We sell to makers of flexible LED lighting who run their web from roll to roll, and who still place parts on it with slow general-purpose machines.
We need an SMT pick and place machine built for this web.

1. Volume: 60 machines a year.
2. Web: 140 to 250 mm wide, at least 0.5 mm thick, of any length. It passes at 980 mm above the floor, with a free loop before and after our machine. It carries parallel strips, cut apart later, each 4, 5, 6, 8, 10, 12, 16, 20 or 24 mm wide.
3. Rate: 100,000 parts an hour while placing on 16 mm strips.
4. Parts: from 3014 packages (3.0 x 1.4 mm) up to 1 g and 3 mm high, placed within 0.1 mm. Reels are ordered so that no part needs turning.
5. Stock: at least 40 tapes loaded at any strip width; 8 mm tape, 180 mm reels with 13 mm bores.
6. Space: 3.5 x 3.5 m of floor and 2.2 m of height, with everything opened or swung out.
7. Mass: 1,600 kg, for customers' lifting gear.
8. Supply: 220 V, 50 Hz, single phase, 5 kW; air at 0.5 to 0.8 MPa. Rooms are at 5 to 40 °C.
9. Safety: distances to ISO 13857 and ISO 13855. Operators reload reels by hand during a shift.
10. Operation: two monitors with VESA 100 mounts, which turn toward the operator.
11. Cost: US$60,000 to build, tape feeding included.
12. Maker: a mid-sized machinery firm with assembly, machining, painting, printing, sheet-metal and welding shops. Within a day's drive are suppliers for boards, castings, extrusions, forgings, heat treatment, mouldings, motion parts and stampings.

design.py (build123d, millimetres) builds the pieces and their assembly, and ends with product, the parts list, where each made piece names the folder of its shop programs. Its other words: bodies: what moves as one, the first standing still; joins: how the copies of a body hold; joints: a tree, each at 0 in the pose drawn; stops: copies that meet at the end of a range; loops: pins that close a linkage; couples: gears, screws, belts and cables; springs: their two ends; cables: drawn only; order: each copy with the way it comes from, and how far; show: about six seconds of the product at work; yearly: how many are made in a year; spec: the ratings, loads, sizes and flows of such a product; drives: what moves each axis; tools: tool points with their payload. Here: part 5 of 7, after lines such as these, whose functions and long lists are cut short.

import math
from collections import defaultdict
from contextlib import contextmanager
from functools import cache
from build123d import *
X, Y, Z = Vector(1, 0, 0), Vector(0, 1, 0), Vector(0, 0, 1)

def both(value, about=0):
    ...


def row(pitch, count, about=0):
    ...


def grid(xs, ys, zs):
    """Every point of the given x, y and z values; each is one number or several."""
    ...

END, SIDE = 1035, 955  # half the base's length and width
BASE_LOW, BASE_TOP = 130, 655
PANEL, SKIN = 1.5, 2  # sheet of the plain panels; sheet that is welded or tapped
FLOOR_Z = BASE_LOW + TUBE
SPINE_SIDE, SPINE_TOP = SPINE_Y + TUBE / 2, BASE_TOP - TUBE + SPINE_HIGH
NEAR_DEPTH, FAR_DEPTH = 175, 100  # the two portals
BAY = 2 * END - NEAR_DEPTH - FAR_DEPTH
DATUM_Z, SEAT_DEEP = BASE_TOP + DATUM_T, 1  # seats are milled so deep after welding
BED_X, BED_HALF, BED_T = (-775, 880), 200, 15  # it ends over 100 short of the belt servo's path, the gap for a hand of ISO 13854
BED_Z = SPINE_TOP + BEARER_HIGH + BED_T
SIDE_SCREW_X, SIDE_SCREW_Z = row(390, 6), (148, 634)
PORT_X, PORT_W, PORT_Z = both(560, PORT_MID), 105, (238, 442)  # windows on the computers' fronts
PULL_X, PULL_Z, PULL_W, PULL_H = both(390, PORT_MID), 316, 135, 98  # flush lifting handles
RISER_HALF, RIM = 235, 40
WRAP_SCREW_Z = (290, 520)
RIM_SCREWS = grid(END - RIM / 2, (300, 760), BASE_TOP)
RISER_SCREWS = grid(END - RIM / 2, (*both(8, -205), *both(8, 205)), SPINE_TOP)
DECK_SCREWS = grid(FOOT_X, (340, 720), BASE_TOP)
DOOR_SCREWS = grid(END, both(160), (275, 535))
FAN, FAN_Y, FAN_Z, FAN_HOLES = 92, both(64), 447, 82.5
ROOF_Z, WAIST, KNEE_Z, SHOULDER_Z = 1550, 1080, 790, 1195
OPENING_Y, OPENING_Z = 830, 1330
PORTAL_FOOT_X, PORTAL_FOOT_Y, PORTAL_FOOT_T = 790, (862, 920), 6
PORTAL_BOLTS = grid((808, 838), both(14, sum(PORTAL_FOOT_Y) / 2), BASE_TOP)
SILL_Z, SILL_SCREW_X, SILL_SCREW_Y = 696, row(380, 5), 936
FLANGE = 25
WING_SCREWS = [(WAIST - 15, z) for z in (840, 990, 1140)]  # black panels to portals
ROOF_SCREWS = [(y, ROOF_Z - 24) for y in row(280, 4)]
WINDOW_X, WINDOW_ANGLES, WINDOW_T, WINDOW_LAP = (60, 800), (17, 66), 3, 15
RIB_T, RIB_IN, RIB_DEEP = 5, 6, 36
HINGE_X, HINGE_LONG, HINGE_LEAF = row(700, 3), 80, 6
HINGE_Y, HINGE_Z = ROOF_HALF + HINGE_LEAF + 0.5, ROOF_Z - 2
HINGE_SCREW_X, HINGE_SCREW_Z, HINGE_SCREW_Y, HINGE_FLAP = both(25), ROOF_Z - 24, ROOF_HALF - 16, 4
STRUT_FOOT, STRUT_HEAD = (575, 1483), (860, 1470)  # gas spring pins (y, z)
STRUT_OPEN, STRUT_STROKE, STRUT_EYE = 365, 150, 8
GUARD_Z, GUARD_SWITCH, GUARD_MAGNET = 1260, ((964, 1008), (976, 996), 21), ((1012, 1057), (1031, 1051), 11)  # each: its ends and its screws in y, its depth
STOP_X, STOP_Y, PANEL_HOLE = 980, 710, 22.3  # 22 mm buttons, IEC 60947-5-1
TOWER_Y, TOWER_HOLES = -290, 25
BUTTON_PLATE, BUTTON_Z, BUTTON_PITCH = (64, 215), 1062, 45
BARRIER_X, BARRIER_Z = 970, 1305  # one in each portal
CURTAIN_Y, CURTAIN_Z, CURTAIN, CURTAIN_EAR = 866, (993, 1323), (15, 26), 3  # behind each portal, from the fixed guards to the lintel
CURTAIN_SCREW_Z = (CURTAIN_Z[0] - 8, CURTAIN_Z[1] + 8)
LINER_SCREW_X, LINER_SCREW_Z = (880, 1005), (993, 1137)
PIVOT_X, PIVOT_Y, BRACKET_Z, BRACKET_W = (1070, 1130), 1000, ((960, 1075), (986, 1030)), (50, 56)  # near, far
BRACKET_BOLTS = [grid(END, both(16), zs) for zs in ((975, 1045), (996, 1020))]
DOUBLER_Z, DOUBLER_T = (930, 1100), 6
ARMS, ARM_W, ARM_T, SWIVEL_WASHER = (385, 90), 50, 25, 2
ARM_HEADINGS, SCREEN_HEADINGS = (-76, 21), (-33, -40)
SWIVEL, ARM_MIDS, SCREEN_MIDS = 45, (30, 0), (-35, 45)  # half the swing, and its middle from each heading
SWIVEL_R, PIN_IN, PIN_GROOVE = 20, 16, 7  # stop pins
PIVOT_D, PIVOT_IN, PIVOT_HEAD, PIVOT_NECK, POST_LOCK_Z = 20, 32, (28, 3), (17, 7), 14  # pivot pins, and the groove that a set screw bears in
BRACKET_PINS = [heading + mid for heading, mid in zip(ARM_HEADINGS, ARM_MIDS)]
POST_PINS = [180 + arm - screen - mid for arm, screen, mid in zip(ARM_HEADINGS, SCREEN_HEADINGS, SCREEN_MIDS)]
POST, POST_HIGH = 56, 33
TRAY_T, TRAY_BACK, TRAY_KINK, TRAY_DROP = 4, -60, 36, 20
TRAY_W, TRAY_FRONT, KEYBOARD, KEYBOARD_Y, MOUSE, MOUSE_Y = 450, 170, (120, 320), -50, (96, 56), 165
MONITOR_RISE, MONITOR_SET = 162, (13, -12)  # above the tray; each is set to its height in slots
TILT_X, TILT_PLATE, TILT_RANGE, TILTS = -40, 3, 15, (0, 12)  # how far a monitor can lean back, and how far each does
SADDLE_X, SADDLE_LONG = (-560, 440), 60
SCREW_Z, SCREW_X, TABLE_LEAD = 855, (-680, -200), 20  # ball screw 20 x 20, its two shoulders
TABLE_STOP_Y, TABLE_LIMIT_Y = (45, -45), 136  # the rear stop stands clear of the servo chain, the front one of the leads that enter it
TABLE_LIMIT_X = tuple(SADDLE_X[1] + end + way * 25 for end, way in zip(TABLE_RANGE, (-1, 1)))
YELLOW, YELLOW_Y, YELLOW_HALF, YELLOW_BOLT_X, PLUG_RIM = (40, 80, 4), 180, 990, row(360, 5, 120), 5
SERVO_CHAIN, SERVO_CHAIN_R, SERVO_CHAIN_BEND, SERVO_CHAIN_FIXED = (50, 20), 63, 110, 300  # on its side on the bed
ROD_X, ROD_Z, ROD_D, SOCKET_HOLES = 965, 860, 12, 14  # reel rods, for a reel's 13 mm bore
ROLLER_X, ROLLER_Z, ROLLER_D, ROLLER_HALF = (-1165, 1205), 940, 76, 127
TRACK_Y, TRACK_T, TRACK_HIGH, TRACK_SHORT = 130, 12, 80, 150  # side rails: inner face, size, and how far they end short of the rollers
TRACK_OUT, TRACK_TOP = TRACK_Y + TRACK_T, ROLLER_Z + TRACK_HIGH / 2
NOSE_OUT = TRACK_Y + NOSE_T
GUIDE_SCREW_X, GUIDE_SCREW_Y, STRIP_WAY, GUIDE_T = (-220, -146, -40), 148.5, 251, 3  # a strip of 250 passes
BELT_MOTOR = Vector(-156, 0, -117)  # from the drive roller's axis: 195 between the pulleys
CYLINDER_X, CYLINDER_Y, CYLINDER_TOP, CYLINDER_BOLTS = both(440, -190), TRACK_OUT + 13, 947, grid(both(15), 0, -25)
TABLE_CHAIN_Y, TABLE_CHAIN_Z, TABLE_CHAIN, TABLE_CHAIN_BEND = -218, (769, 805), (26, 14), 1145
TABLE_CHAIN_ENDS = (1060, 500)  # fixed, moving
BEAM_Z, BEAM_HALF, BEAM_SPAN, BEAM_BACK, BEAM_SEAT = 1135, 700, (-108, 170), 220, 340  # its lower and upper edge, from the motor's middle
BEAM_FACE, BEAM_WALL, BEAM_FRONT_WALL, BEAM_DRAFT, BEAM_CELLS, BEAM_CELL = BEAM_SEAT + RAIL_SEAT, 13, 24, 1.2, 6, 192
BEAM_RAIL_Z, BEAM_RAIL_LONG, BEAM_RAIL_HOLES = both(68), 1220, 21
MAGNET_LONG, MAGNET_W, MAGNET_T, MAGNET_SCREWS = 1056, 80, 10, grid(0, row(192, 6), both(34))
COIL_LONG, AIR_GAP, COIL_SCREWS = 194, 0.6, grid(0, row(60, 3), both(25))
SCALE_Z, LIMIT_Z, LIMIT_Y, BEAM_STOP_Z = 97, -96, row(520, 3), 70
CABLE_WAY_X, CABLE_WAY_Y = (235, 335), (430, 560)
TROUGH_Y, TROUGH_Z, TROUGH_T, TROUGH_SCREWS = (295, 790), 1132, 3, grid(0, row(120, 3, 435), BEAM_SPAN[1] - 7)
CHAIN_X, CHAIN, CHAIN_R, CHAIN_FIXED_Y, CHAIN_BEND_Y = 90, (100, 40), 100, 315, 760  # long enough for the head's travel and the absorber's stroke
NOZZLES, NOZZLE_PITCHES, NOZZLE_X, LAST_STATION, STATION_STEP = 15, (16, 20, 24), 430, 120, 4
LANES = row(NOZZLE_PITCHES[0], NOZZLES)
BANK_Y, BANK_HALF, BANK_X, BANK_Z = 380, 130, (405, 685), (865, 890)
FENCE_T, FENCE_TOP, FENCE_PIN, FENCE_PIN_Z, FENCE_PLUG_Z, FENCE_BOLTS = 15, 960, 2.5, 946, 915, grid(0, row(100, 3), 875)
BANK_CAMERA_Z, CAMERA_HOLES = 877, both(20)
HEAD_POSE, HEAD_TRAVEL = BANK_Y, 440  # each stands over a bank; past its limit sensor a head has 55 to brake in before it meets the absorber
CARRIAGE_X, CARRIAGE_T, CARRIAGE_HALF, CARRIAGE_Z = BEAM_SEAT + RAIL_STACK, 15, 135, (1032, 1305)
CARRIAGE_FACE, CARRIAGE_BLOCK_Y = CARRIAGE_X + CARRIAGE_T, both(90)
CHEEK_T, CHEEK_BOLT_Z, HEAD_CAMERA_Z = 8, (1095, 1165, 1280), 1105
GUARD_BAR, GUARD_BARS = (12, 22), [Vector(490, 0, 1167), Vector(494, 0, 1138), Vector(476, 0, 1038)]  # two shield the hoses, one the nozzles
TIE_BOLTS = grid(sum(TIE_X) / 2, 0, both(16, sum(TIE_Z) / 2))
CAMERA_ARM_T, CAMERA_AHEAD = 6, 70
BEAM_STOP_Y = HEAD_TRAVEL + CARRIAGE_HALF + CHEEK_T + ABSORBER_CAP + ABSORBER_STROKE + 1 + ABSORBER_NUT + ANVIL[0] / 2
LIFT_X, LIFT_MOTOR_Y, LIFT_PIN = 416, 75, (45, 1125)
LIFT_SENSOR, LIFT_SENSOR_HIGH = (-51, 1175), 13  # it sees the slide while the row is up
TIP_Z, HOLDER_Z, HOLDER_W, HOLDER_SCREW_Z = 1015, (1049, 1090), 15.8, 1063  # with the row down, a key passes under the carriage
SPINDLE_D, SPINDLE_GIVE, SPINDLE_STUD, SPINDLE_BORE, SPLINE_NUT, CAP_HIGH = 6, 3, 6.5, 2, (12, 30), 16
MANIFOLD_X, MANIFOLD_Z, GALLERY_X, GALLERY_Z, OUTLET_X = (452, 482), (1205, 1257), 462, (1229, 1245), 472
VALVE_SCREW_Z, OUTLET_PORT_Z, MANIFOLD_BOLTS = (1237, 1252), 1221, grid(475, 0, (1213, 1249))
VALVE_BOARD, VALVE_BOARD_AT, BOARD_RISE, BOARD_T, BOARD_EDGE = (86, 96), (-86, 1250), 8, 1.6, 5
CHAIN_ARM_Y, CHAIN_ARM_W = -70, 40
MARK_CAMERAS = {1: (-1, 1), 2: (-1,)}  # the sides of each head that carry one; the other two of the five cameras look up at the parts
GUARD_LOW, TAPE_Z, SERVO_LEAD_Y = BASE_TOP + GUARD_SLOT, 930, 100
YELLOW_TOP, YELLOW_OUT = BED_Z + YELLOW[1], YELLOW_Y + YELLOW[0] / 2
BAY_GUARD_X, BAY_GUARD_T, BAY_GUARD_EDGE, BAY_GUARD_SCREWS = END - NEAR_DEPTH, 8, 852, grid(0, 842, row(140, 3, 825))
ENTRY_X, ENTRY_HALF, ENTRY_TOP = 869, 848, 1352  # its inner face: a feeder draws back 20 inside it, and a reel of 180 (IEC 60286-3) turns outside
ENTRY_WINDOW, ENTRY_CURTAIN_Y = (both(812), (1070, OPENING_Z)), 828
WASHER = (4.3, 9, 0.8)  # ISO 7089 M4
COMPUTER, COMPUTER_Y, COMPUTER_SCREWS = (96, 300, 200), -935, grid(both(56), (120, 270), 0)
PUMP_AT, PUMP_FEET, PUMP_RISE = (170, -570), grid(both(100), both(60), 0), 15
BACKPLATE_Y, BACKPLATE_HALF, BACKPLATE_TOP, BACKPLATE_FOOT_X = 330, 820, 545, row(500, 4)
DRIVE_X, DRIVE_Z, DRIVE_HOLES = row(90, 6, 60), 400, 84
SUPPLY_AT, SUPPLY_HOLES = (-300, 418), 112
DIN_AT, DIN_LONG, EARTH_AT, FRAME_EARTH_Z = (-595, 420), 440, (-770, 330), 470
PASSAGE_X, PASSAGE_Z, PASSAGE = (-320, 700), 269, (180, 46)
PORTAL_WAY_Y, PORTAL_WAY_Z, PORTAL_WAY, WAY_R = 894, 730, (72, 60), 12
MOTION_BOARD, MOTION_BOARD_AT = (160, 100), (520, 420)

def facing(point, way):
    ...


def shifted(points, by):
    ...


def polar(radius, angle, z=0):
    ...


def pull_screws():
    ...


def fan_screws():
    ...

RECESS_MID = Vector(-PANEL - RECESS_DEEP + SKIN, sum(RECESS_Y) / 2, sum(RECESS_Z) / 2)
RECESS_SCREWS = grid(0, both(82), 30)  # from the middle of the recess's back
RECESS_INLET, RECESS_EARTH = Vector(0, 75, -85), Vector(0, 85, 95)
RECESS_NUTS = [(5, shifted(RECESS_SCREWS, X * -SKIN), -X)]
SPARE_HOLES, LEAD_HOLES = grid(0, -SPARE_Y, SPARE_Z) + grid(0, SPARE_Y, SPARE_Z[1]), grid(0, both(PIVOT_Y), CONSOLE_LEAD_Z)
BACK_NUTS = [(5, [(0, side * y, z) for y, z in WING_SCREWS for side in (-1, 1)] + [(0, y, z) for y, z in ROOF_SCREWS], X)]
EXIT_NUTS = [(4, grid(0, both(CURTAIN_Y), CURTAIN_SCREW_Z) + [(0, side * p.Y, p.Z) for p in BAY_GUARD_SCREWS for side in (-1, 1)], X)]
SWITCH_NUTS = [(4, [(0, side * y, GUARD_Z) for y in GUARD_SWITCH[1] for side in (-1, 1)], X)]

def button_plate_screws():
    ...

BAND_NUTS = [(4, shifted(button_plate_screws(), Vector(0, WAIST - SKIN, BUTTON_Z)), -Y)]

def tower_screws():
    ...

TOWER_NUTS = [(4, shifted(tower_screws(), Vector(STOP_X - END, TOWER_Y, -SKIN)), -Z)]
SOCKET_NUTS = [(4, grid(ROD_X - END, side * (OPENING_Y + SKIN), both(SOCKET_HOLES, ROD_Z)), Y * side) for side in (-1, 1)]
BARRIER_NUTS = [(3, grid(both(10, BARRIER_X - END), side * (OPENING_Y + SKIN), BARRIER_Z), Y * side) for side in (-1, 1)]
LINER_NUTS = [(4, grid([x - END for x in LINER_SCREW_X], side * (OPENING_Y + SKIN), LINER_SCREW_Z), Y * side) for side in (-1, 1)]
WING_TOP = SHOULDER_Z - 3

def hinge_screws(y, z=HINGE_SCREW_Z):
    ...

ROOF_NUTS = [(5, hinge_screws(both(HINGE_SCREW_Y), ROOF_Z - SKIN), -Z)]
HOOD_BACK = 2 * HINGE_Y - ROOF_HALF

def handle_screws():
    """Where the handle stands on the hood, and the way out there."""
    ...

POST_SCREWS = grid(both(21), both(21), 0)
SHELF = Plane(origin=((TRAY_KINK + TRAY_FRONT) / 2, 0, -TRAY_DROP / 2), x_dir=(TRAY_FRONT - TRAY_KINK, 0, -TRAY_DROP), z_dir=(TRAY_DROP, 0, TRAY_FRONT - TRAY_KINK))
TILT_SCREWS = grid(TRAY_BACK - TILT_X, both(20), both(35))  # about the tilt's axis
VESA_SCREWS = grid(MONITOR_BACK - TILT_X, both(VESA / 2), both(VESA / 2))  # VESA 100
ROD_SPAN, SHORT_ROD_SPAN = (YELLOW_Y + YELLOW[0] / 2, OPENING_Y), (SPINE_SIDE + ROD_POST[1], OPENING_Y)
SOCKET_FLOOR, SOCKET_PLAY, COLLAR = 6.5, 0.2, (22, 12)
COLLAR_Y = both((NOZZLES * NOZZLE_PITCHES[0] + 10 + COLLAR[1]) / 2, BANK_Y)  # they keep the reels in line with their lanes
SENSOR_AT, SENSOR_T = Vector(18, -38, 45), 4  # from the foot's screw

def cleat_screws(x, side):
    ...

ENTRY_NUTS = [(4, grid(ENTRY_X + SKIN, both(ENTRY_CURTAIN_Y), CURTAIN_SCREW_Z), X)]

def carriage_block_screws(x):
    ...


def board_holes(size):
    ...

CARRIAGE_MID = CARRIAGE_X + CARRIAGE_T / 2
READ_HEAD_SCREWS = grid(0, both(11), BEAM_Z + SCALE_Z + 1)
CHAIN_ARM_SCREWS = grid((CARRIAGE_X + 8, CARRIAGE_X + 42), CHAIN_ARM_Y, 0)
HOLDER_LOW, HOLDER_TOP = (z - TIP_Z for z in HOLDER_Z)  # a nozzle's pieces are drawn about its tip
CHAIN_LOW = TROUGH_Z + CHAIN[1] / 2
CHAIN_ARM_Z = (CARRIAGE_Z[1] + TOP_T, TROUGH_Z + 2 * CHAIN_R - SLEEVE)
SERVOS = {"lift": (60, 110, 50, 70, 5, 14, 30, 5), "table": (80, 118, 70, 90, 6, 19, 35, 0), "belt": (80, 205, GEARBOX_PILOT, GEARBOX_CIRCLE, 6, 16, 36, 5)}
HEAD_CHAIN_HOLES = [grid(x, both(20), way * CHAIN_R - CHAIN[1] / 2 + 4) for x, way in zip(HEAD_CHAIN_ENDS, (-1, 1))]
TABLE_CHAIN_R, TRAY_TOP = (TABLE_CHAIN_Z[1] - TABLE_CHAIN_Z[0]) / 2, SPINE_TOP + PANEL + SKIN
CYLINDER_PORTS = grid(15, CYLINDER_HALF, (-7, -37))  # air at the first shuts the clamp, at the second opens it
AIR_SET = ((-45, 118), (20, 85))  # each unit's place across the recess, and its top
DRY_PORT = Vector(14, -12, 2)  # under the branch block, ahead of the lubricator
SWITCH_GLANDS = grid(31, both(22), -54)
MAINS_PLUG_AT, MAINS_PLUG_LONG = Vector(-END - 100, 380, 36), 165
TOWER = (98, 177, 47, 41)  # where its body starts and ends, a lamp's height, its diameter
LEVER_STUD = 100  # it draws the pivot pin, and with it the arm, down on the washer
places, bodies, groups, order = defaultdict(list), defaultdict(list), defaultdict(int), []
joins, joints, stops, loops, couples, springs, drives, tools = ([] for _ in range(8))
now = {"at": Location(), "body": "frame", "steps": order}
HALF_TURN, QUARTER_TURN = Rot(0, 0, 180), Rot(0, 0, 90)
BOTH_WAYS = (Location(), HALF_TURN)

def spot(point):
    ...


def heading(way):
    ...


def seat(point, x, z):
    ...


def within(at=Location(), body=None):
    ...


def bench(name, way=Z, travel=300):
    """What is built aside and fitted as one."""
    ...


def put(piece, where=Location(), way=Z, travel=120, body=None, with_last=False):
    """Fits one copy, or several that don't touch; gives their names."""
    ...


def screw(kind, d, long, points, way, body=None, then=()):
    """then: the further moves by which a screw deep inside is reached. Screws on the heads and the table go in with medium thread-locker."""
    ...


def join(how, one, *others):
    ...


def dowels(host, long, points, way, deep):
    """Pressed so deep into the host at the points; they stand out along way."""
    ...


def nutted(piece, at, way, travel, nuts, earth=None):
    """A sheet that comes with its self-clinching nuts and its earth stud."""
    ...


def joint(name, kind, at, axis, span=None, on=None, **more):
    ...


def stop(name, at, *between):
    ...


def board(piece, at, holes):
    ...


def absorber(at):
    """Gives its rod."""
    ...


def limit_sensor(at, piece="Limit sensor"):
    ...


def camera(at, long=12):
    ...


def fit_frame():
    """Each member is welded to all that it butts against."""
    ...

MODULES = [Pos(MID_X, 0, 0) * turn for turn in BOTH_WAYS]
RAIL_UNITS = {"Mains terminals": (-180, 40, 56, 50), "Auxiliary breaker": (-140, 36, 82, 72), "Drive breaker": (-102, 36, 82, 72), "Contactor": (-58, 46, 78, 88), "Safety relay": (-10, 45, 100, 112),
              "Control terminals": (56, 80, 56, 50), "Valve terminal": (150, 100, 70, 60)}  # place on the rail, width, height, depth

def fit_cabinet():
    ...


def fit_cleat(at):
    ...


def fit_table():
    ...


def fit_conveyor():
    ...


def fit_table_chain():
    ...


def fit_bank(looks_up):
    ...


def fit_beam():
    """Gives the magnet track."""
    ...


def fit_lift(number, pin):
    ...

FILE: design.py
def fit_head(number, track):
    head = f"head {number}"
    joint(head, "slide", (CARRIAGE_X, 0, BEAM_Z), Y, both(HEAD_TRAVEL, -HEAD_POSE))
    with within(body=head):
        with bench("carriage", Y, BEAM_HALF + CARRIAGE_HALF - HEAD_POSE + 15):  # its blocks run onto the rails' ends and hold the air gap before the coil meets a magnet
            carriage = put("Carriage")
            coil = put("Motor coil", Pos(CARRIAGE_X, 0, BEAM_Z), -X, 40)
            screw("Cap", 5, 16, shifted(COIL_SCREWS, Vector(CARRIAGE_FACE - 6, 0, BEAM_Z)), X)
            put("Read head", Pos(CARRIAGE_X, 0, READ_HEAD_SCREWS[0].Z), -X, 40)
            screw("Cap", 3, 16, shifted(READ_HEAD_SCREWS, X * (CARRIAGE_FACE - 4)), X)
            pin, = dowels(carriage, 40, [(CARRIAGE_FACE, *LIFT_PIN)], X, CARRIAGE_T - 1)  # locked with anaerobic retaining compound
            put("Beam block", [seat((BEAM_SEAT, y, BEAM_Z + z), Y, X) for y in CARRIAGE_BLOCK_Y for z in BEAM_RAIL_Z], -X, 40)
            screw("Cap", 5, 14, carriage_block_screws(CARRIAGE_FACE - 6), X)
    rods = [absorber(seat((BEAM_FACE, side * BEAM_STOP_Y - HEAD_POSE, BEAM_Z + BEAM_STOP_Z), Y * -side, X)) for side in (-1, 1)]
    with within(body=head):
        limit_sensor(seat((CARRIAGE_FACE, *LIFT_SENSOR), Y, X), "Lift sensor")
        board("Valve board", seat((CARRIAGE_FACE, *VALVE_BOARD_AT), Y, X), board_holes(VALVE_BOARD))
        fit_lift(number, pin)
        with bench("valve block", X, 140):
            put("Manifold")
            put("Valve", [Pos(MANIFOLD_X[1], y, 0) for y in LANES], X, 30)
            screw("Cap", 3, 20, grid(MANIFOLD_X[1] + 14, LANES, VALVE_SCREW_Z), X)
            put("Nozzle fitting", [seat((OUTLET_X, y, MANIFOLD_Z[0]), X, -Z) for y in LANES], -Z, 10)
            put("Gallery plug", [facing((GALLERY_X, CARRIAGE_HALF, z), Y) for z in GALLERY_Z], Y, 15)
            put("Gallery fitting", [seat((GALLERY_X, -CARRIAGE_HALF, z), X, -Y) for z in GALLERY_Z], -Y, 15)
            cheeks = []
            for side in (-1, 1):
                out = side * (CARRIAGE_HALF + CHEEK_T)
                cheeks.append(put("Near cheek" if side < 0 else "Far cheek", Pos(0, out - side * CHEEK_T / 2, 0), Y * side, 40))
                screw("Cap", 4, 16, shifted(MANIFOLD_BOLTS, Y * out), Y * side)
                if side < 0:
                    put("Tie block", way=X, travel=60)
                    put("Guard bar", [Pos(p) for p in GUARD_BARS], X, 60)
                screw("Countersunk", 5, 20, shifted(GUARD_BARS + TIE_BOLTS, Y * out), Y * side)
                if side < 0:
                    camera(seat((NOZZLE_X, out, HEAD_CAMERA_Z), X, -Z))
                elif side in MARK_CAMERAS[number]:
                    put("Camera arm", Pos(0, out, 0), Y, 30)
                    screw("Cap", 4, 12, grid([NOZZLE_X + x for x in CAMERA_HOLES], out + CAMERA_ARM_T, HEAD_CAMERA_Z), Y)
                    camera(seat((NOZZLE_X + CAMERA_AHEAD, out + CAMERA_ARM_T, HEAD_CAMERA_Z), -X, -Z), 10)
        for side in (-1, 1):
            screw("Button", 5, 20, grid(CARRIAGE_MID, side * (CARRIAGE_HALF + CHEEK_T), CHEEK_BOLT_Z), Y * side)
        put("Chain arm")
        screw("Cap", 5, 25, shifted(CHAIN_ARM_SCREWS, Z * CHAIN_ARM_Z[1]), Z)
    with within(Pos(CHAIN_X, CHAIN_BEND_Y - HEAD_POSE, CHAIN_LOW + CHAIN_R) * QUARTER_TURN):
        put("Head chain", way=[Z * 30, X * 130, Z * 300])
        put("Head chain run", body=head, with_last=True)
        for holes, body in zip(HEAD_CHAIN_HOLES, ("frame", head)):
            screw("Button", 4, 12, holes, Z, body)
    for end, cheek, rod in zip(both(HEAD_TRAVEL, -HEAD_POSE), cheeks, rods):
        stop(head, end, cheek, rod)
    drives.append({"joint": head, "by": [track, coil], "rated": 315, "peak": 675, "speed": 2000})


def fit_module(number):
    banks = []
    for y in both(BANK_Y):
        with within(Pos(0, y, 0)):
            banks.append(fit_bank(looks_up=y > 0))
    for y, bank in zip(both(BANK_Y), banks):
        join("snap", bank, *put("Feeder", [Pos(BANK_X[0], y + lane, 0) for lane in LANES], [X * 20, Z * 150]))
    track = fit_beam()
    with within(Pos(0, HEAD_POSE, 0)):
        fit_head(number, track)

def fit_base_panels():
    for side in (-1, 1):
        put("Deck", seat((0, 0, BASE_TOP + PANEL / 2), X, Z * side), Y * side, 760)
        screw("Button", 5, 10, [(end * p.X, side * p.Y, BASE_TOP + PANEL) for p in DECK_SCREWS for end in (-1, 1)], Z)
    for turn, near in zip(BOTH_WAYS, (True, False)):
        with within(turn * Pos(END, 0, 0)):
            with bench("end panel", X, 300):
                panel = put("End panel")
                with within(Pos(RECESS_MID)):
                    join("weld", panel, nutted("Recess", Location(), -X, 120, RECESS_NUTS, facing(RECESS_EARTH, -X)))
                    if near:
                        put("Air set", way=X)
                        put("Regulator knob", Pos(48, AIR_SET[0][0], 56), with_last=True)
                        put("Lubricator dome", Pos(48, AIR_SET[1][0], 56), with_last=True)
                    else:
                        put("Main switch", way=X)
                        put("Main switch handle", Pos(62, 0, 30), with_last=True)
                    screw("Button", 5, 8, shifted(RECESS_SCREWS, X * 3), X)
                    put("Gland", facing(RECESS_INLET, X), X, 20)
                    put("Gland nut", facing(RECESS_INLET - X * SKIN, -X), -X, 20)
            for side in (-1, 1):
                screw("Button", 5, 10, grid(-RIM / 2, side * SIDE, WRAP_SCREW_Z), Y * side)
            screw("Button", 5, 10, [(p.X - END, side * p.Y, BASE_TOP + PANEL) for p in RIM_SCREWS for side in (-1, 1)], Z)
            screw("Button", 5, 10, [(p.X - END, p.Y, SPINE_TOP + PANEL) for p in RISER_SCREWS if p.Y > 0 or not near], Z)
            with bench("door", X, 60):
                put("End door")
                put("Fan", [Pos(-PANEL, y, FAN_Z) for y in FAN_Y], -X, 30)
                screw("Button", 4, 10, fan_screws(), X)
            screw("Button", 5, 10, shifted(DOOR_SCREWS, X * -END), X)
        with within(turn * Pos(0, -SIDE, 0)):
            with bench("side panel", -Y, 100):
                panel = put("Side panel")
                put("Flush handle", [Pos(x, 0, PULL_Z) for x in PULL_X], -Y, 30)
                holes = [p + Vector(x, 0, PULL_Z) for x in PULL_X for p in pull_screws()]
                screw("Button", 4, 8, shifted(holes, Y * -2), -Y)
                put("Nut M4", [facing(p + Y * PANEL, Y) for p in holes], Y, 10)
                if not near:
                    join("glue", panel, *put("Port filter", [Pos(x, PANEL, 0) for x in PORT_X], Y, 20))
            screw("Button", 5, 10, grid(SIDE_SCREW_X, 0, SIDE_SCREW_Z), -Y)


def panel_button(piece, at, nut_way):
    with within(at):
        put(piece, travel=50)
        if piece == "Stop button":
            put("Stop mushroom", Pos(0, 0, 11), with_last=True)
        put("Button nut", facing((0, 0, -SKIN), -Z), nut_way, 50)


def fit_guard(piece, sizes, at, long):
    with within(at):
        put(piece, way=X, travel=20)
        screw("Button", 4, long, grid(sizes[2], sizes[1], 0), X)


BRACKETS, CONSOLES, SCREENS = ("Console bracket", "Slim bracket"), ("near console", "far console"), ("near screen", "far screen")


def curtain_place(near):
    """The face that carries a light curtain, from the machine's middle, and its y."""
    return (BAY_GUARD_X, CURTAIN_Y) if near else (ENTRY_X, ENTRY_CURTAIN_Y)


def pane_screws(holes, way, then=()):
    put("Washer M4", [facing(p, way) for p in holes], [way * 20, *then])
    screw("Button", 4, 16, shifted(holes, way * WASHER[2]), way, then=then)


def fit_bay_guard(side):
    """The portal's back lies on x = 0."""
    put("Bay guard", seat((-BAY_GUARD_T / 2, 0, 0), X * side, Z), [-X * 20, Y * side * 1000])
    pane_screws([Vector(-BAY_GUARD_T, side * p.Y, p.Z) for p in BAY_GUARD_SCREWS], -X)
    fit_cleat(Pos(-BAY_GUARD_T, side * YELLOW_Y, YELLOW_TOP))
    pane_screws(cleat_screws(0, side), X, then=[Z * 200, X * 400])


def fit_portal(depth, near):
    """Its outer face lies on x = 0. Corner seams are TIG welded and ground."""
    size = "Wide" if near else "Narrow"
    curtain_x, curtain_y = curtain_place(near)
    with bench("portal", *((Z, 200) if near else (X, 450))):  # the far one slides in over the conveyor's nose
        face = put("Console face" if near else "Plain face")
        bands, top = [Pos(-depth / 2, 0, 0) * turn for turn in BOTH_WAYS], Pos(0, 0, ROOF_Z)
        walls = [put("Wide band", at, -X, 200) if near else nutted("Narrow band", at, -X, 200, BAND_NUTS) for at in bands]
        cap = nutted("Wide cap", top, -X, 200, TOWER_NUTS) if near else put("Narrow cap", top, -X, 200)
        doublers = [put("Console doubler", seat((-SKIN - DOUBLER_T * (side < 0), side * PIVOT_Y, 0), X * side, Z), -X, 200) for side in (1, -1) if near]
        liner = nutted(f"{size} liner", Location(), -X, 200, SOCKET_NUTS + BARRIER_NUTS + LINER_NUTS * near)
        for doubler, wall in zip(doublers, walls):
            join("weld", doubler, face, liner, wall)
        feet = put("Portal foot", [Pos(0, y, BASE_TOP) for y in both(sum(PORTAL_FOOT_Y) / 2)], -X, 260)
        back = nutted("Portal back", Pos(SKIN - depth, 0, 0), -X, 300, BACK_NUTS + (EXIT_NUTS if near else SWITCH_NUTS))
        for wall in (face, back):
            join("weld", wall, *walls, cap, liner, *feet)
        join("weld", cap, *walls)
        join("weld", back, *put("Strut boss", [facing((-depth, y, STRUT_FOOT[1]), -X) for y in both(STRUT_FOOT[0])], -X, 20))
        if not near:
            join("weld", back, nutted("Entry guard", Pos(-END, 0, 0), -X, 300, ENTRY_NUTS))  # stitched
        put("Portal edging", [seat((-depth, y, PORTAL_WAY_Z), Y, -X) for y in both(PORTAL_WAY_Y)], -X, 15)
        for y in both(STOP_Y):
            panel_button("Stop button", Pos(STOP_X - END, y, ROOF_Z), [-Z * 70, -X * 200])
        if near:
            for grommet, holes in (("Grommet", LEAD_HOLES), ("Blind grommet", SPARE_HOLES)):
                put(grommet, [facing(p, X) for p in holes], X, 15)
            with within(Pos(STOP_X - END, TOWER_Y, ROOF_Z)):
                put("Tower base")
                for k, colour in enumerate(("green", "amber", "red")):
                    put(f"Tower {colour} lamp", Pos(0, 0, TOWER[1] + k * TOWER[2]), with_last=True)
                screw("Button", 4, 12, shifted(tower_screws(), Z * 6), Z)
        for side in (-1, 1):
            put("Light curtain", seat((curtain_x - END, side * curtain_y, sum(CURTAIN_Z) / 2), X, Z * side), -X, 30)
            screw("Button", 4, 10, grid(curtain_x - END - CURTAIN_EAR, side * curtain_y, CURTAIN_SCREW_Z), -X)
            put("Light barrier", seat((BARRIER_X - END, side * OPENING_Y, BARRIER_Z), X * side, Y * -side), Y * -side, 20)
            screw("Cap", 3, 16, grid(both(10, BARRIER_X - END), side * (OPENING_Y - 11), BARRIER_Z), Y * -side)
            if near:
                screw("Button", 4, 8, grid([x - END for x in LINER_SCREW_X], side * OPENING_Y, LINER_SCREW_Z), Y * -side)  # they close spare holes
                with within(Pos(0, side * PIVOT_Y, 0)):
                    k = int(side > 0)
                    put(BRACKETS[k], Pos(PIVOT_X[k] - END, 0, BRACKET_Z[k][1]), X)
                    screw("Cap", 6, 20, shifted(BRACKET_BOLTS[k], X * (-END - SKIN - DOUBLER_T)), -X)
            else:
                with within(seat((-depth / 2, side * WAIST, BUTTON_Z), X * side, Z)):
                    with bench("buttons", Y, 60):
                        put("Button plate")
                        for z in row(BUTTON_PITCH, 4):
                            panel_button("Push button", facing((0, SKIN, z), Y), -Z)
                    screw("Button", 4, 8, shifted(button_plate_screws(), Y * SKIN), Y)
                fit_guard("Hood switch", GUARD_SWITCH, seat((-depth, 0, GUARD_Z), -X, Z * side), 25)
    screw("Cap", 5, 12, [(p.X - END, side * p.Y, BASE_TOP + PORTAL_FOOT_T) for p in PORTAL_BOLTS for side in (-1, 1)], Z)
    for side in (-1, 1):
        with within(Pos(curtain_x - END, 0, 0)):
            if near:
                fit_bay_guard(side)
            else:
                screw("Button", 4, 8, cleat_screws(SKIN, side), X)
        with within(Pos(ROD_X - END, 0, ROD_Z)):
            fit_reel_rod(side, on_post=near and side > 0)


def fit_reel_rod(side, on_post):
    """On the rod post the inner socket stands where the inner collar would."""
    span, sockets = SHORT_ROD_SPAN if on_post else ROD_SPAN, []
    for y, way, long in zip(span, (side, -side), (10 if on_post else 8, 10)):
        with within(seat((0, side * y, 0), Z, Y * way)):
            sockets.append(put("Rod socket", travel=30))
            screw("Button", 4, long, grid(both(SOCKET_HOLES), 0, 4), Z)
    with within(Pos(0, 0, -SOCKET_PLAY)), bench("reel rod", Z, 60):
        rod = put("Short reel rod" if on_post else "Reel rod", facing((0, side * sum(span) / 2, 0), Y))
        for y in COLLAR_Y[on_post:]:
            put("Reel collar", seat((0, side * y, 0), Z, Y), Y * side, OPENING_Y - y + COLLAR[1])
            put("Thumb screw", Pos(0, side * y, ROD_D / 2 + 12), travel=16)
    join("rests", rod, *sockets)


HOOD_PIN = Vector(0, HINGE_Y, HINGE_Z)
STRUT_ARMS = [Vector(0, *pin) - HOOD_PIN for pin in (STRUT_FOOT, STRUT_HEAD)]
STRUT_SHUT = (STRUT_ARMS[1] - STRUT_ARMS[0]).length
HOOD_OPEN = round(math.degrees(math.acos((STRUT_ARMS[0].length ** 2 + STRUT_ARMS[1].length ** 2 - STRUT_OPEN ** 2) / (2 * STRUT_ARMS[0].length * STRUT_ARMS[1].length))) - STRUT_ARMS[0].get_angle(STRUT_ARMS[1]) - 0.01, 2)


def fit_hood(name, far):
    """far: the way along its x to the narrow portal."""
    put("Sill", way=Y)
    screw("Button", 5, 10, grid(SILL_SCREW_X, SILL_SCREW_Y, BASE_TOP + PANEL), Z)
    panel = put("Black panel", way=Y, travel=150)
    for end in (-1, 1):
        screw("Button", 5, 8, [(end * (BAY / 2 - SKIN), y, z) for y, z in WING_SCREWS], X * -end, then=[X * -end * 30, -Y * 60, Z * 800])
    seal = put("Hood seal", Pos(0, WAIST - FLANGE / 2, WING_TOP), travel=10)
    join("glue", panel, seal)
    rib_x = BAY / 2 - RIB_IN - RIB_T / 2
    with within(body=name), bench("hood", Z, 420):
        hood = put("Hood")
        join("weld", hood, *[put("Hood rib", Pos(k * rib_x, 0, 0), X * (k or 1), 30 if k else BAY / 2) for k in (0, -1, 1)])  # stitched
        join("glue", hood, *put("Window", [Pos(x, 0, 0) for x in both(sum(WINDOW_X) / 2)], Vector(0, -0.75, -0.66), 150))  # on a polyurethane bead
        fit_guard("Hood magnet", GUARD_MAGNET, seat((far * (rib_x - RIB_T / 2), 0, GUARD_Z), X * -far, Z * -far), 16)
        feet, out = handle_screws()
        put("Hood handle", seat((feet[0] + feet[1]) / 2, X, out), out, 30)
        screw("Button", 6, 12, shifted(feet, out * -(SKIN + 0.03)), -out)
        for x in HINGE_X:
            put("Hinge moving leaf", Pos(HOOD_PIN + X * x), -Y, 20)
            put("Hinge fixed leaf", Pos(HOOD_PIN + X * x), body="frame", with_last=True)
        screw("Button", 5, 8, hinge_screws(HOOD_BACK + SKIN), Y)
    screw("Button", 5, 10, hinge_screws(HINGE_SCREW_Y, ROOF_Z + HINGE_FLAP), Z)
    along = (STRUT_ARMS[1] - STRUT_ARMS[0]).normalized()
    for end, side in ((-1, "left"), (1, "right")):
        tube, rod = f"{name} {side} strut", f"{name} {side} strut rod"
        pins = [Vector(end * (rib_x - RIB_T / 2), *pin) for pin in (STRUT_FOOT, STRUT_HEAD)]
        eyes = shifted(pins, X * (-end * STRUT_EYE / 2))
        way_in = [X * -end * 100, -Y * 70, -Z * 185, X * end * 400]  # the springs go in at full length, under the hood propped open
        pair = [put("Gas spring tube", seat(eyes[0], along, X), way_in, body=tube), put("Gas spring rod", seat(eyes[1], along, X), body=rod, with_last=True)]
        for pin, body in zip(pins, ("frame", name)):
            put("Shoulder screw", facing(pin, X * -end), way_in, body=body)
        joint(tube, "hinge", eyes[0], X)
        joint(rod, "slide", eyes[1], along, (0, round(STRUT_OPEN - STRUT_SHUT, 2)), on=tube)
        loops.append({"between": [rod, name], "at": spot(eyes[1]), "axis": heading(X)})
    joint(name, "hinge", HOOD_PIN, X, (0, HOOD_OPEN), holds_by=pair)
    stop(name, 0, hood, seal)
    stop(name, HOOD_OPEN, *pair)


def tilt_axis(k):
    """From the top of the tray."""
    return Pos(TILT_X, 0, MONITOR_RISE + MONITOR_SET[k])


def fit_monitor(k):
    name, lean, span = SCREENS[k], Rot(0, -TILTS[k], 0), (-TILTS[k], TILT_RANGE - TILTS[k])
    with bench("monitor", X, 120):
        with within(lean, name):
            put("Monitor")
            put("Screen", with_last=True)
            leaves = [put("Tilt plate", way=-X, travel=40)]
        leaves.append(put("Tilt bracket", with_last=True))
        with within(lean, name):
            screw("Button", 4, 10, shifted(VESA_SCREWS, X * -TILT_PLATE), -X)
    screw("Button", 4, 10, shifted(TILT_SCREWS, X * -TRAY_T), -X)
    joint(name, "hinge", (0, 0, 0), -Y, span, holds_by=leaves)
    for end in span:
        stop(name, end, *leaves)


def fit_console(k):
    name, (low, top) = CONSOLES[k], BRACKET_Z[k]
    arm, turn, brake_r = f"{name} arm", SCREEN_HEADINGS[k] - ARM_HEADINGS[k], PIVOT_NECK[0] / 2 + 20
    pin, = dowels(f"{BRACKETS[k]}-1", 24, [polar(SWIVEL_R, BRACKET_PINS[k])], Z, PIN_IN)
    washer = put("Swivel washer", travel=10)
    span = both(SWIVEL, ARM_MIDS[k])
    on_arm = Pos(0, 0, SWIVEL_WASHER) * Rot(0, 0, ARM_HEADINGS[k])
    with within(on_arm, arm), bench("arm", Z, PIVOT_IN + 10):
        bar = put(("Long arm", "Short arm")[k])
        pivots = [put("Pivot pin", facing((0, 0, ARM_T), -Z), Z, 80), put("Pivot pin", Pos(ARMS[k], 0, 0), -Z, 80)]
    join("press", bar, *pivots)
    if k:
        brake, = screw("Set", 6, 20, [(0, brake_r, -POST_LOCK_Z)], Y)
        joint(arm, "hinge", (0, 0, 0), Z, span, holds_by=[brake, pivots[0]], after={name: 45})  # the screen is first turned off the portal
    else:
        put("Clamping lever", Pos(0, 0, low - top) * Rot(180, 0, 85), -Z, LEVER_STUD + 10, arm)
        joint(arm, "hinge", (0, 0, 0), Z, span, holds_by=[washer, bar])
    for end in span:
        stop(arm, end, bar, pin)
    with within(on_arm * Pos(ARMS[k], 0, ARM_T) * Rot(0, 0, turn), arm):
        put("Swivel washer", travel=PIVOT_IN + 10)
        span = both(SWIVEL, SCREEN_MIDS[k])
        with within(Pos(0, 0, SWIVEL_WASHER), name):
            with bench("console", Z, PIVOT_IN + 10):
                post = put("Console post")
                pin, = dowels(post, 24, [polar(SWIVEL_R, POST_PINS[k])], -Z, PIN_IN)
                with within(Pos(0, 0, POST_HIGH + TRAY_T)):
                    tray = put("Console tray")
                    screw("Button", 5, 12, POST_SCREWS, Z)
                    with within(tilt_axis(k)):
                        fit_monitor(k)
            brake, = screw("Set", 6, 20, [(brake_r, 0, POST_LOCK_Z)], X)
            with within(Pos(0, 0, POST_HIGH + TRAY_T) * SHELF.location):
                join("rests", tray, put("Keyboard", Pos(0, KEYBOARD_Y, 0), [Z * 2, X * 60]), put("Mouse", Pos(0, MOUSE_Y, 0), [Z * 2, X * 60]))
        joint(name, "hinge", (0, 0, 0), Z, span, holds_by=[brake, pivots[1]])
        for end in span:
            stop(name, end, pin, bar)


fit_frame()
fit_cabinet()
fit_table()
fit_conveyor()
for module_number, module_at in enumerate(MODULES, 1):
    with within(module_at):
        fit_module(module_number)
fit_base_panels()
fit_table_chain()
for portal_turn, portal_depth in zip(BOTH_WAYS, (NEAR_DEPTH, FAR_DEPTH)):
    with within(portal_turn * Pos(END, 0, 0)):
        fit_portal(portal_depth, near=portal_depth == NEAR_DEPTH)
with within(MODULES[0]):
    nutted("Roof", Location(), Z, 120, ROOF_NUTS)
    for roof_end in (-1, 1):
        screw("Button", 5, 8, [(roof_end * (BAY / 2 - SKIN), y, z) for y, z in ROOF_SCREWS], X * -roof_end, then=[X * -roof_end * 30, -Z * 100, Y * 1600])
for module_at, hood_name, far_end in zip(MODULES, ("rear hood", "front hood"), (-1, 1)):
    with within(module_at):
        fit_hood(hood_name, far_end)
for console_number, console_y in enumerate(both(PIVOT_Y)):
    with within(Pos(PIVOT_X[console_number], console_y, BRACKET_Z[console_number][1])):
        fit_console(console_number)
put("Mains plug", facing(MAINS_PLUG_AT, -Y), -X)


# ======== Cables and hoses
# 220 V, 25 A: plug > main switch > mains terminals > breaker C10 > 24 V supply (3 A), two computers (0.7 A each), vacuum pump (3 A); and > breaker C20 > contactor > six drives (5.5 A, 16.5 A peak).
#   Earth: mains terminals > a screw of its own on the frame, and studs on the backplate and both end panels. Leads and hoses are drawn as one line each, without their plugs and terminals
#   Drive 1 table servo, 2 belt servo (motor and encoder cable in the servo chain, bent at eight diameters), 3 and 5 linear motors with their read heads, 4 and 6 lift servos with encoder and brake (head chains).
# 24 V, 25 A: supply > fused control terminals > two valve boards (0.9 A each: 15 valves, their pressure sensors, the lift sensor), motion board (0.5 A), four fans, safety relay;
#   and over the contactor's third pole > four backplanes (3.8 A each, 15 feeders).
#   Motion board inputs, 17 of 18: eight limit sensors, two strip sensors, six push buttons, the safety relay's state. Outputs: tower, valve terminal.
#   The five cameras and two monitors take power and data from the computers; keyboards and mice from the monitors' hubs.
# CAN: seven lines, each with 120 ohms at both ends. One runs motion board > six drives > both computers. Each computer has one to its head's valve board and one to each of its two backplanes,
#   and a feeder answers on its line to its own serial number, which the job assigns to a station.
# Stop circuit, in two channels: four stop buttons, two hood switches, and the light curtain and light barrier of each portal > safety relay, reset by the top button of either plate, with the contactor's mirror contact in the loop.
#   At once it gives the drives a quick stop (a head at 2 m/s stands after 52 mm) and drops the dump valve; 0.3 s later it opens safe torque off and the contactor. Computers and vacuum stay on.
#   Fixed guards shut each portal under its curtain. The entry curtain's lowest beams are blanked only while the strip sensor passes them, and fills its own way through the guard.
# Air, 5 to 6 bar: oiled air > dump valve > two 5/2 valves that shut and open the clamps. Dry air from ahead of the lubricator > regulator, 0.3 bar > two valves that puff into the blow-off galleries and otherwise vent them.
# Vacuum: pump > vacuum galleries > valves > nozzles. A valve that is off joins its nozzle to the blow-off gallery; its pressure sensor tells whether the nozzle holds a part.

cables = []
HEADER_HIGH = 8.6
HALF_TURN_CORNERS = [tuple(polar(1 / math.cos(math.radians(15)), angle))[:2] for angle in row(-30, 6)]  # round an energy chain's bend
POWER, SIGNAL, BUS, EARTH, AIR_TUBE, BLACK_TUBE = "#34363a rubber", "black rubber", "#6a3c9c plastic", "#9cb82c plastic", "#2878c8 plastic", "#20242c plastic"


def run(*points, body=None):
    """Corners of a cable's way, on one body."""
    return [(body or now["body"], Vector(spot(point))) for point in points]


def cable(d, finish, *runs):
    """Straight from corner to corner, with a bend of three and a half diameters at each."""
    corners = [corner for part in runs for corner in part]
    corners = [a for a, b in zip(corners, corners[1:]) if (a[1] - b[1]).length > 0.5] + corners[-1:]
    legs = [b - a for (_, a), (_, b) in zip(corners, corners[1:])]
    through = [(*corners[0], legs[0])]
    for (body, corner), before, after in zip(corners[1:], legs, legs[1:]):
        reach = min(3.5 * d * math.tan(math.radians(min(before.get_angle(after), 150)) / 2), 0.49 * before.length, 0.49 * after.length)
        through += [(body, corner - before.normalized() * reach, before), (body, corner + after.normalized() * reach, after)] if reach > 0.3 else [(body, corner, after)]
    through.append((*corners[-1], legs[-1]))
    cables.append({"d": d, "finish": finish, "through": [[body, [round(v, 1) for v in point], [round(v, 3) for v in way.normalized()]] for body, point, way in through]})


def trunk(d, finish, source, target):
    """Along the rear cabinet's floor, in a lane of its own. Source and target each run from where they end to the cabinet."""
    groups["lane"] += 1
    y, z, shift = 620 + 9 * (groups["lane"] % 26), 257 + 11 * (groups["lane"] // 26 % 3), 9 * (groups["lane"] % 17 - 8)

    def joined(part):
        end = part[-1][1]
        if end.Y > BACKPLATE_Y:
            return part + run((end.X, y, end.Z), (end.X, y, z), body="frame")
        x = min(PASSAGE_X, key=lambda x: abs(x - end.X)) + shift
        across = min(end.Y + 70, -290) if end.Y < -SPINE_SIDE else end.Y
        return part + run((end.X, across, end.Z), (end.X, across, z), (x, across, z), (x, y, z), body="frame")

    with within(now["at"].inverse()):
        start, finish_run = joined(source), joined(target)[::-1]
    cable(d, finish, *((start[:-1], finish_run[1:]) if (start[-1][1] - finish_run[0][1]).length < 7 * d else (start, finish_run)))


def fixed(*points):
    return [("frame", Vector(point)) for point in points]


def on_rail(unit, across=0, up=0):
    x, _, _, deep = RAIL_UNITS[unit]
    return fixed((DIN_AT[0] + x + across, BACKPLATE_Y + deep, DIN_AT[1] + up))


def on_drive(number, plug):
    return fixed((DRIVE_X[number - 1] + 9, BACKPLATE_Y + 181, DRIVE_Z + {"mains": -54, "motor": -32, "encoder": 8, "stop": 38, "bus": 49}[plug]))


def on_motion_board(x, y):
    return fixed((MOTION_BOARD_AT[0] - x, BACKPLATE_Y + BOARD_RISE + BOARD_T + HEADER_HIGH, MOTION_BOARD_AT[1] + y))


def on_computer(k, z, across=0):
    return fixed((PORT_X[k] + across, COMPUTER_Y + COMPUTER[1], FLOOR_Z + z))


def on_pump(x, y, z):
    return fixed((PUMP_AT[0] + x, PUMP_AT[1] + y, FLOOR_Z + SKIN + PUMP_RISE + z))


def jumper(d, finish, a, b, out):
    """Between two units on the backplate."""
    cable(d, finish, a, fixed(*[(p.X, BACKPLATE_Y + out, p.Z) for _, p in a + b]), b)


def down_window(u, y):
    """Through a datum plate into the base."""
    return run((u, y, DATUM_Z + 40), (u, y, 515), body="frame")


def wire_cabinet():
    supply = [fixed((SUPPLY_AT[0] + x, BACKPLATE_Y + 14, SUPPLY_AT[1] - 95)) for x in both(30)]
    terminals = DIN_AT[0] + RAIL_UNITS["Mains terminals"][0]
    with within(HALF_TURN * Pos(END, 0, 0) * Pos(RECESS_MID)):
        inlet = run(SWITCH_GLANDS[1], SWITCH_GLANDS[1] - Z * 45, (85, 30, -95), (85, 75, -85), (-70, 75, -85))
        cord = run(SWITCH_GLANDS[0], SWITCH_GLANDS[0] - Z * 45, (150, -70, -100))
    cable(14, SIGNAL, fixed(MAINS_PLUG_AT, MAINS_PLUG_AT + Y * 60, Vector(MAINS_PLUG_AT.X, 560, 8), Vector(MAINS_PLUG_AT.X, 780, 8)), cord[::-1])
    cable(12, SIGNAL, inlet, fixed((terminals, 560, DIN_AT[1] - 60), (terminals, 500, DIN_AT[1] - 12)), on_rail("Mains terminals", up=-12))
    jumper(4, EARTH, on_rail("Mains terminals", -14, 10), fixed((EARTH_AT[0], BACKPLATE_Y + 10, EARTH_AT[1])), 90)
    for colour, across in (("#6b4226 plastic", -8), ("#2858b8 plastic", 8)):
        jumper(4, colour, on_rail("Mains terminals", across, 12), on_rail("Auxiliary breaker", across, 12), 110 + across)
        jumper(4, colour, on_rail("Mains terminals", across, 19), on_rail("Drive breaker", across, 19), 135 + across)
        jumper(4, colour, on_rail("Drive breaker", across, -12), on_rail("Contactor", across, -12), 125 + across)
    jumper(5, SIGNAL, on_rail("Safety relay", up=12), on_rail("Contactor", up=16), 140)  # coil and mirror contact
    jumper(4, SIGNAL, on_rail("Safety relay", 16, 12), on_rail("Valve terminal", -40, 14), 150)  # dump valve
    trunk(4, SIGNAL, on_rail("Safety relay", 16, -14), on_motion_board(50, -42))
    for up in both(17):  # the feeders' 24 V, to the third pole and back
        jumper(4, "#b02820 plastic", on_rail("Control terminals", -20, up), on_rail("Contactor", 18, up), 165)
    jumper(4, SIGNAL, on_rail("Control terminals", -30, 12), on_rail("Safety relay", up=-2), 135)
    jumper(7, SIGNAL, on_rail("Auxiliary breaker"), supply[0], 160)
    jumper(8, "#b02820 plastic", supply[1], on_rail("Control terminals", 30, -12), 110)
    for number in range(1, 7):
        trunk(8, SIGNAL, on_rail("Contactor", 7 * number - 24, 2), on_drive(number, "mains"))
        jumper(5, BUS, on_drive(number, "bus"), on_drive(number + 1, "bus") if number < 6 else on_motion_board(57, 42), 215)
        jumper(5, SIGNAL, on_drive(number - 1, "stop") if number > 1 else on_rail("Safety relay", up=-14), on_drive(number, "stop"), 230)
    trunk(6, SIGNAL, on_rail("Control terminals", 20), on_motion_board(62, 42))
    trunk(5, SIGNAL, on_motion_board(-60, 6), on_rail("Valve terminal", up=14))
    trunk(7, SIGNAL, on_rail("Auxiliary breaker", up=-10), on_pump(0, 55, 80))
    for k in range(2):
        trunk(7, SIGNAL, on_rail("Auxiliary breaker", 12 * k - 6, -20), on_computer(k, 90))
    ends = [on_computer(k, 120) for k in range(2)]
    trunk(5, BUS, on_drive(1, "bus"), on_computer(0, 120, -12))
    cable(5, BUS, ends[0], fixed(*[(p.X, -420, p.Z) for (_, p), in ends]), ends[1])
    with within(Pos(END, 0, 0) * Pos(RECESS_MID)):
        for d, y, port, start in ((4, 78.2, -20, [(48, 58, 30), (48, 95, 30), (75, 85, -30)]), (6, 72.6, -34, [DRY_PORT, DRY_PORT - Z * 47, (14, 48, -45), (75, 58, -50)])):  # oiled, dry
            trunk(d, AIR_TUBE, run(*start, (75, y, -85), (-60, y, -85), (-130, y, 20)), on_rail("Valve terminal", port, -12))
    for end in (-1, 1):
        for y in FAN_Y:
            trunk(4, SIGNAL, on_rail("Control terminals", y / 8 + 4 * end), fixed((end * (END - PANEL - 25), y, FAN_Z), (end * 890, y, FAN_Z)))


def wire_table():
    for d, finish, plug, z, inward in ((8, POWER, "motor", 42, 0), (6, SIGNAL, "encoder", 12, 55)):  # both go down inside the entry guard
        x = BED_X[0] - SERVOS["table"][1] + z
        trunk(d, finish, on_drive(1, plug), fixed((x, 52, SCREW_Z), (x, SERVO_LEAD_Y, SCREW_Z), *grid(x + inward, SERVO_LEAD_Y, (SCREW_Z, 480))))
    for k, x in enumerate(TABLE_LIMIT_X):
        z, down = BED_Z + 12 + 6 * k, BED_X[1] + 15 + 8 * k
        trunk(4, SIGNAL, on_motion_board(35 + 4 * k, -42), fixed((x, TABLE_LIMIT_Y + 5, z), (x + 20, 154, z), (down, 154, z), (down, 30, z), (down, 30, 480)))
    plug, sensor = ROLLER_X[1] + BELT_MOTOR.X - 52, Vector(ROLLER_X[1] + GUIDE_SCREW_X[1] + SENSOR_AT.X - 5, GUIDE_SCREW_Y + SENSOR_AT.Y + 15, TRACK_TOP + GUIDE_T + SENSOR_AT.Z)
    entry, beside_nose = sensor + X * (ROLLER_X[0] - ROLLER_X[1] - 2 * GUIDE_SCREW_X[1]), NOSE_OUT + 6

    def from_servo(back, out, y):
        at = Vector(plug, NOSE_OUT - SERVOS["belt"][1] + back, ROLLER_Z + BELT_MOTOR.Z)
        return [at, at - X * out, (plug - out, y, at.Z + 15), (plug - out - 25, y, under)]

    under = ROLLER_Z - TRACK_HIGH / 2 - 7  # tied under the far track, then through the second saddle into the servo chain
    close = TRACK_OUT + 9  # the entry sensor's lead keeps to the guide strip and the track where it passes a guard
    from_entry = [entry, (entry.X, close, entry.Z - 9), (entry.X, 133, 988), (-925, close, 988), *grid((-900, -830), close, 970), *grid((-760, 480), 180, 925), (510, close, 918)]
    loads = [(3.5, SIGNAL, on_motion_board(31, -42), 842, 330, from_entry),
             (8, POWER, on_drive(2, "motor"), 849, 339, from_servo(42, 40, 142)), (6, SIGNAL, on_drive(2, "encoder"), 857, 349, from_servo(12, 55, 133)),
             (3.5, SIGNAL, on_motion_board(44, -42), 863, 357, [sensor, *grid(sensor.X, beside_nose, (sensor.Z, ROLLER_Z)), (900, beside_nose, ROLLER_Z), (900, 150, under)])]
    for d, finish, source, z, x, target in loads:
        bend = [Vector(SERVO_CHAIN_BEND, -SERVO_CHAIN_R, z) + Vector(-a, b) * SERVO_CHAIN_R for a, b in HALF_TURN_CORNERS]
        travelling = run(*target, (SADDLE_X[1] + 110, target[-1][1], under), (SADDLE_X[1] + 80, 0, z), (SERVO_CHAIN_BEND + 40, 0, z), body="table")
        trunk(d, finish, source, travelling + fixed(*bend, (x, -2 * SERVO_CHAIN_R, z), (x, -2 * SERVO_CHAIN_R, 780), (x, -60, 780), (x, -60, 480)))

def clamp_hoses(k):
    """From each clamp's valve to one port of both its slides: the first shuts it, the second opens it."""
    port, moving, (low, high) = CYLINDER_PORTS[k], TABLE_CHAIN_ENDS[1], TABLE_CHAIN_Z
    out, level, drop = 195 + 8 * k, 912 + 8 * k, moving - 45 - 10 * k
    crossing = drop - 90  # the far clamp's hose passes under the belt
    for side, to_chain in ((-1, [(drop, -out, level)]), (1, [*grid(crossing, (out, 151), level), *grid(crossing, (151, -151), 886), (crossing, -151, 934)])):
        across = side * (2.2 + 4.4 * k)
        ports = [Vector(x + side * port.X, side * (CYLINDER_Y + port.Y), CYLINDER_TOP + port.Z) for x in CYLINDER_X]
        ends = [[p, Vector(p.X, side * out, max(p.Z, level)), Vector(p.X + 30, side * out, level)] for p in ports]
        cable(4, BLACK_TUBE, run(*ends[1], ends[1][-1] + X * 30, body="table"))
        y, (x, _, z) = TABLE_CHAIN_Y + across, to_chain[-1]
        bend = [Vector(TABLE_CHAIN_BEND + TABLE_CHAIN_R - 1, y, height) for height in (high, low)]
        way_in = fixed(*bend, (END - RIM - 12 + across, y, low), (END - RIM - 12 + across, -90 + across, low), (900, -90 + across, low), (900, -90 + across, 480))
        trunk(4, BLACK_TUBE, on_rail("Valve terminal", 7 + 7 * side, -12 - 7 * k), run(*ends[0], *to_chain, (x, y, z), (x, y, high), (moving + 30, y, high), body="table") + way_in)


def wire_module(number):
    head, k = f"head {number}", 2 - number
    top, tail = CHAIN_LOW + 2 * CHAIN_R, CARRIAGE_HALF + CHEEK_T + 19
    plug, board_face = CARRIAGE_Z[1] - SERVOS["lift"][1], CARRIAGE_FACE + BOARD_RISE + BOARD_T
    loads = [(5, SIGNAL, on_drive(2 * number + 1, "encoder"), [(352, 0, BEAM_Z + SCALE_Z + 7.5)]),
             (8, POWER, on_drive(2 * number + 1, "motor"), [(363.5, -28, BEAM_Z + MAGNET_W / 2)]),
             (7, POWER, on_drive(2 * number + 2, "motor"), grid(LIFT_X, (117, 170), plug + 42)),
             (6, SIGNAL, on_drive(2 * number + 2, "encoder"), [(LIFT_X, 117, plug + 12), (LIFT_X + 8, 182, plug + 12)]),
             (5, SIGNAL, on_computer(k, 150, 20), [(NOZZLE_X, -tail, HEAD_CAMERA_Z + 28)]),
             (6, SIGNAL, on_rail("Control terminals", 8 * number, 12), grid((board_face, 452), -68, 1290) + [(452, -120, 1290)]),
             (5, BUS, on_computer(k, 120, 12), grid((board_face, 462), -60, 1290) + [(462, -112, 1290)]),
             (8, BLACK_TUBE, on_pump(95, 60, 158), grid(GALLERY_X, (-CARRIAGE_HALF - 6, -tail - 36), GALLERY_Z[1])),  # vacuum
             (8, BLACK_TUBE, on_rail("Valve terminal", 20 * number - 30, 2), grid(GALLERY_X, (-CARRIAGE_HALF - 6, -tail - 48), GALLERY_Z[0])),  # blow-off
             *[(5, SIGNAL, on_computer(k, 150, -20), [(NOZZLE_X + CAMERA_AHEAD, tail + CAMERA_ARM_T, HEAD_CAMERA_Z + 28)])] * (1 in MARK_CAMERAS[number])]
    u, down, over = CHAIN_X + CHAIN[0] / 2 - 7, TROUGH_Y[0] - 40, sum(CABLE_WAY_X) / 2 - CHAIN_X
    for lane, (d, finish, source, target) in enumerate(loads):
        u -= d / 2 + 1
        (rise_u, rise_y, _), leaves = target[-1], 12 * (4 - lane) - tail
        with within(Pos(0, HEAD_POSE, 0), head):
            moving = run(*target, (rise_u, rise_y, top), (rise_u, leaves, top), (u, leaves, top), (u, CHAIN_ARM_Y + 30, top))
        bend = [Vector(u, CHAIN_BEND_Y, CHAIN_LOW + CHAIN_R) + Vector(0, *pair) * CHAIN_R for pair in HALF_TURN_CORNERS]
        trunk(d, finish, source, moving + run(*bend, (u, down, CHAIN_LOW), (u, down, 900), (u + over, 480, 790)) + down_window(u + over, 480))
        u -= d / 2 + 1
    with within(Pos(0, HEAD_POSE, 0), head):
        y, z, front = LIFT_SENSOR[0], VALVE_BOARD_AT[1], MANIFOLD_X[1] + 35
        cable(3, SIGNAL, run((392, y, LIFT_SENSOR[1] + 5), (392, y, 1193), (415, y, 1193), (415, y, z), (board_face + 6, y, z)))
        cable(2, "#9aa0a6 plastic", run((board_face + 8, -125, z + 2), (440, -125, z + 2), (440, -125, 1275), (front, -125, 1275), (front, -125, 1224), (front, LANES[-1], 1224)))  # flat, to the valves' sensors
        for lane, y in enumerate(LANES):
            at = VALVE_BOARD_AT[0] - 34 + 4 * lane + 8 * (lane > 7)
            for finish, pin in (("#b02820 plastic", -1), (SIGNAL, 1)):
                cable(1.5, finish, run((board_face + 6, at + pin, 1217), (442, at + pin, 1217), (442, at + pin, 1268), (475, at + pin, 1268), (505, y + pin, 1268), (505, y + pin, VALVE_SCREW_Z[0] - 5)))
            loop = run((OUTLET_X, y, MANIFOLD_Z[0] - 4), (OUTLET_X, y, 1180), (482, y, 1119), (456, y, 1119), (456, y, 1148))  # slack for the lift
            cable(4, BLACK_TUBE, loop, run((NOZZLE_X, y, 1148), (NOZZLE_X, y, TIP_Z + HOLDER_TOP + CAP_HIGH + 4), body=f"nozzle {number}.{lane + 1}"))
    for lane, y in enumerate(LIMIT_Y):
        u, z = 290 + 8 * lane, BEAM_Z + LIMIT_Z - 5
        trunk(4, SIGNAL, on_motion_board(-66 + 12 * number + 4 * lane, -42), run((355, y, z), (355, y, z - 24), (u, y, z - 24), (u, 442, z - 24)) + down_window(u, 442))
    for side in (-1, 1):
        for d, finish, source, across, u in ((7, SIGNAL, on_rail("Control terminals", 12 * side + 6 * number - 20, -12), -100, 326), (5, BUS, on_computer(k, 135, 12 * side), -108, 315)):
            y, z = side * BANK_Y + across, FENCE_PLUG_Z + 16
            trunk(d, finish, source, run((BANK_X[0] - FENCE_T - BOARD_RISE - BOARD_T, y, z), (u, y, z), (u, side * 545, z - 60)) + down_window(u, side * 545))
    y = BANK_Y - BANK_HALF - 19
    trunk(5, SIGNAL, on_computer(k, 165), run((NOZZLE_X, y, BANK_CAMERA_Z - 28), (NOZZLE_X, y, 790), (322, 300, 790), (322, 442, 790)) + down_window(322, 442))
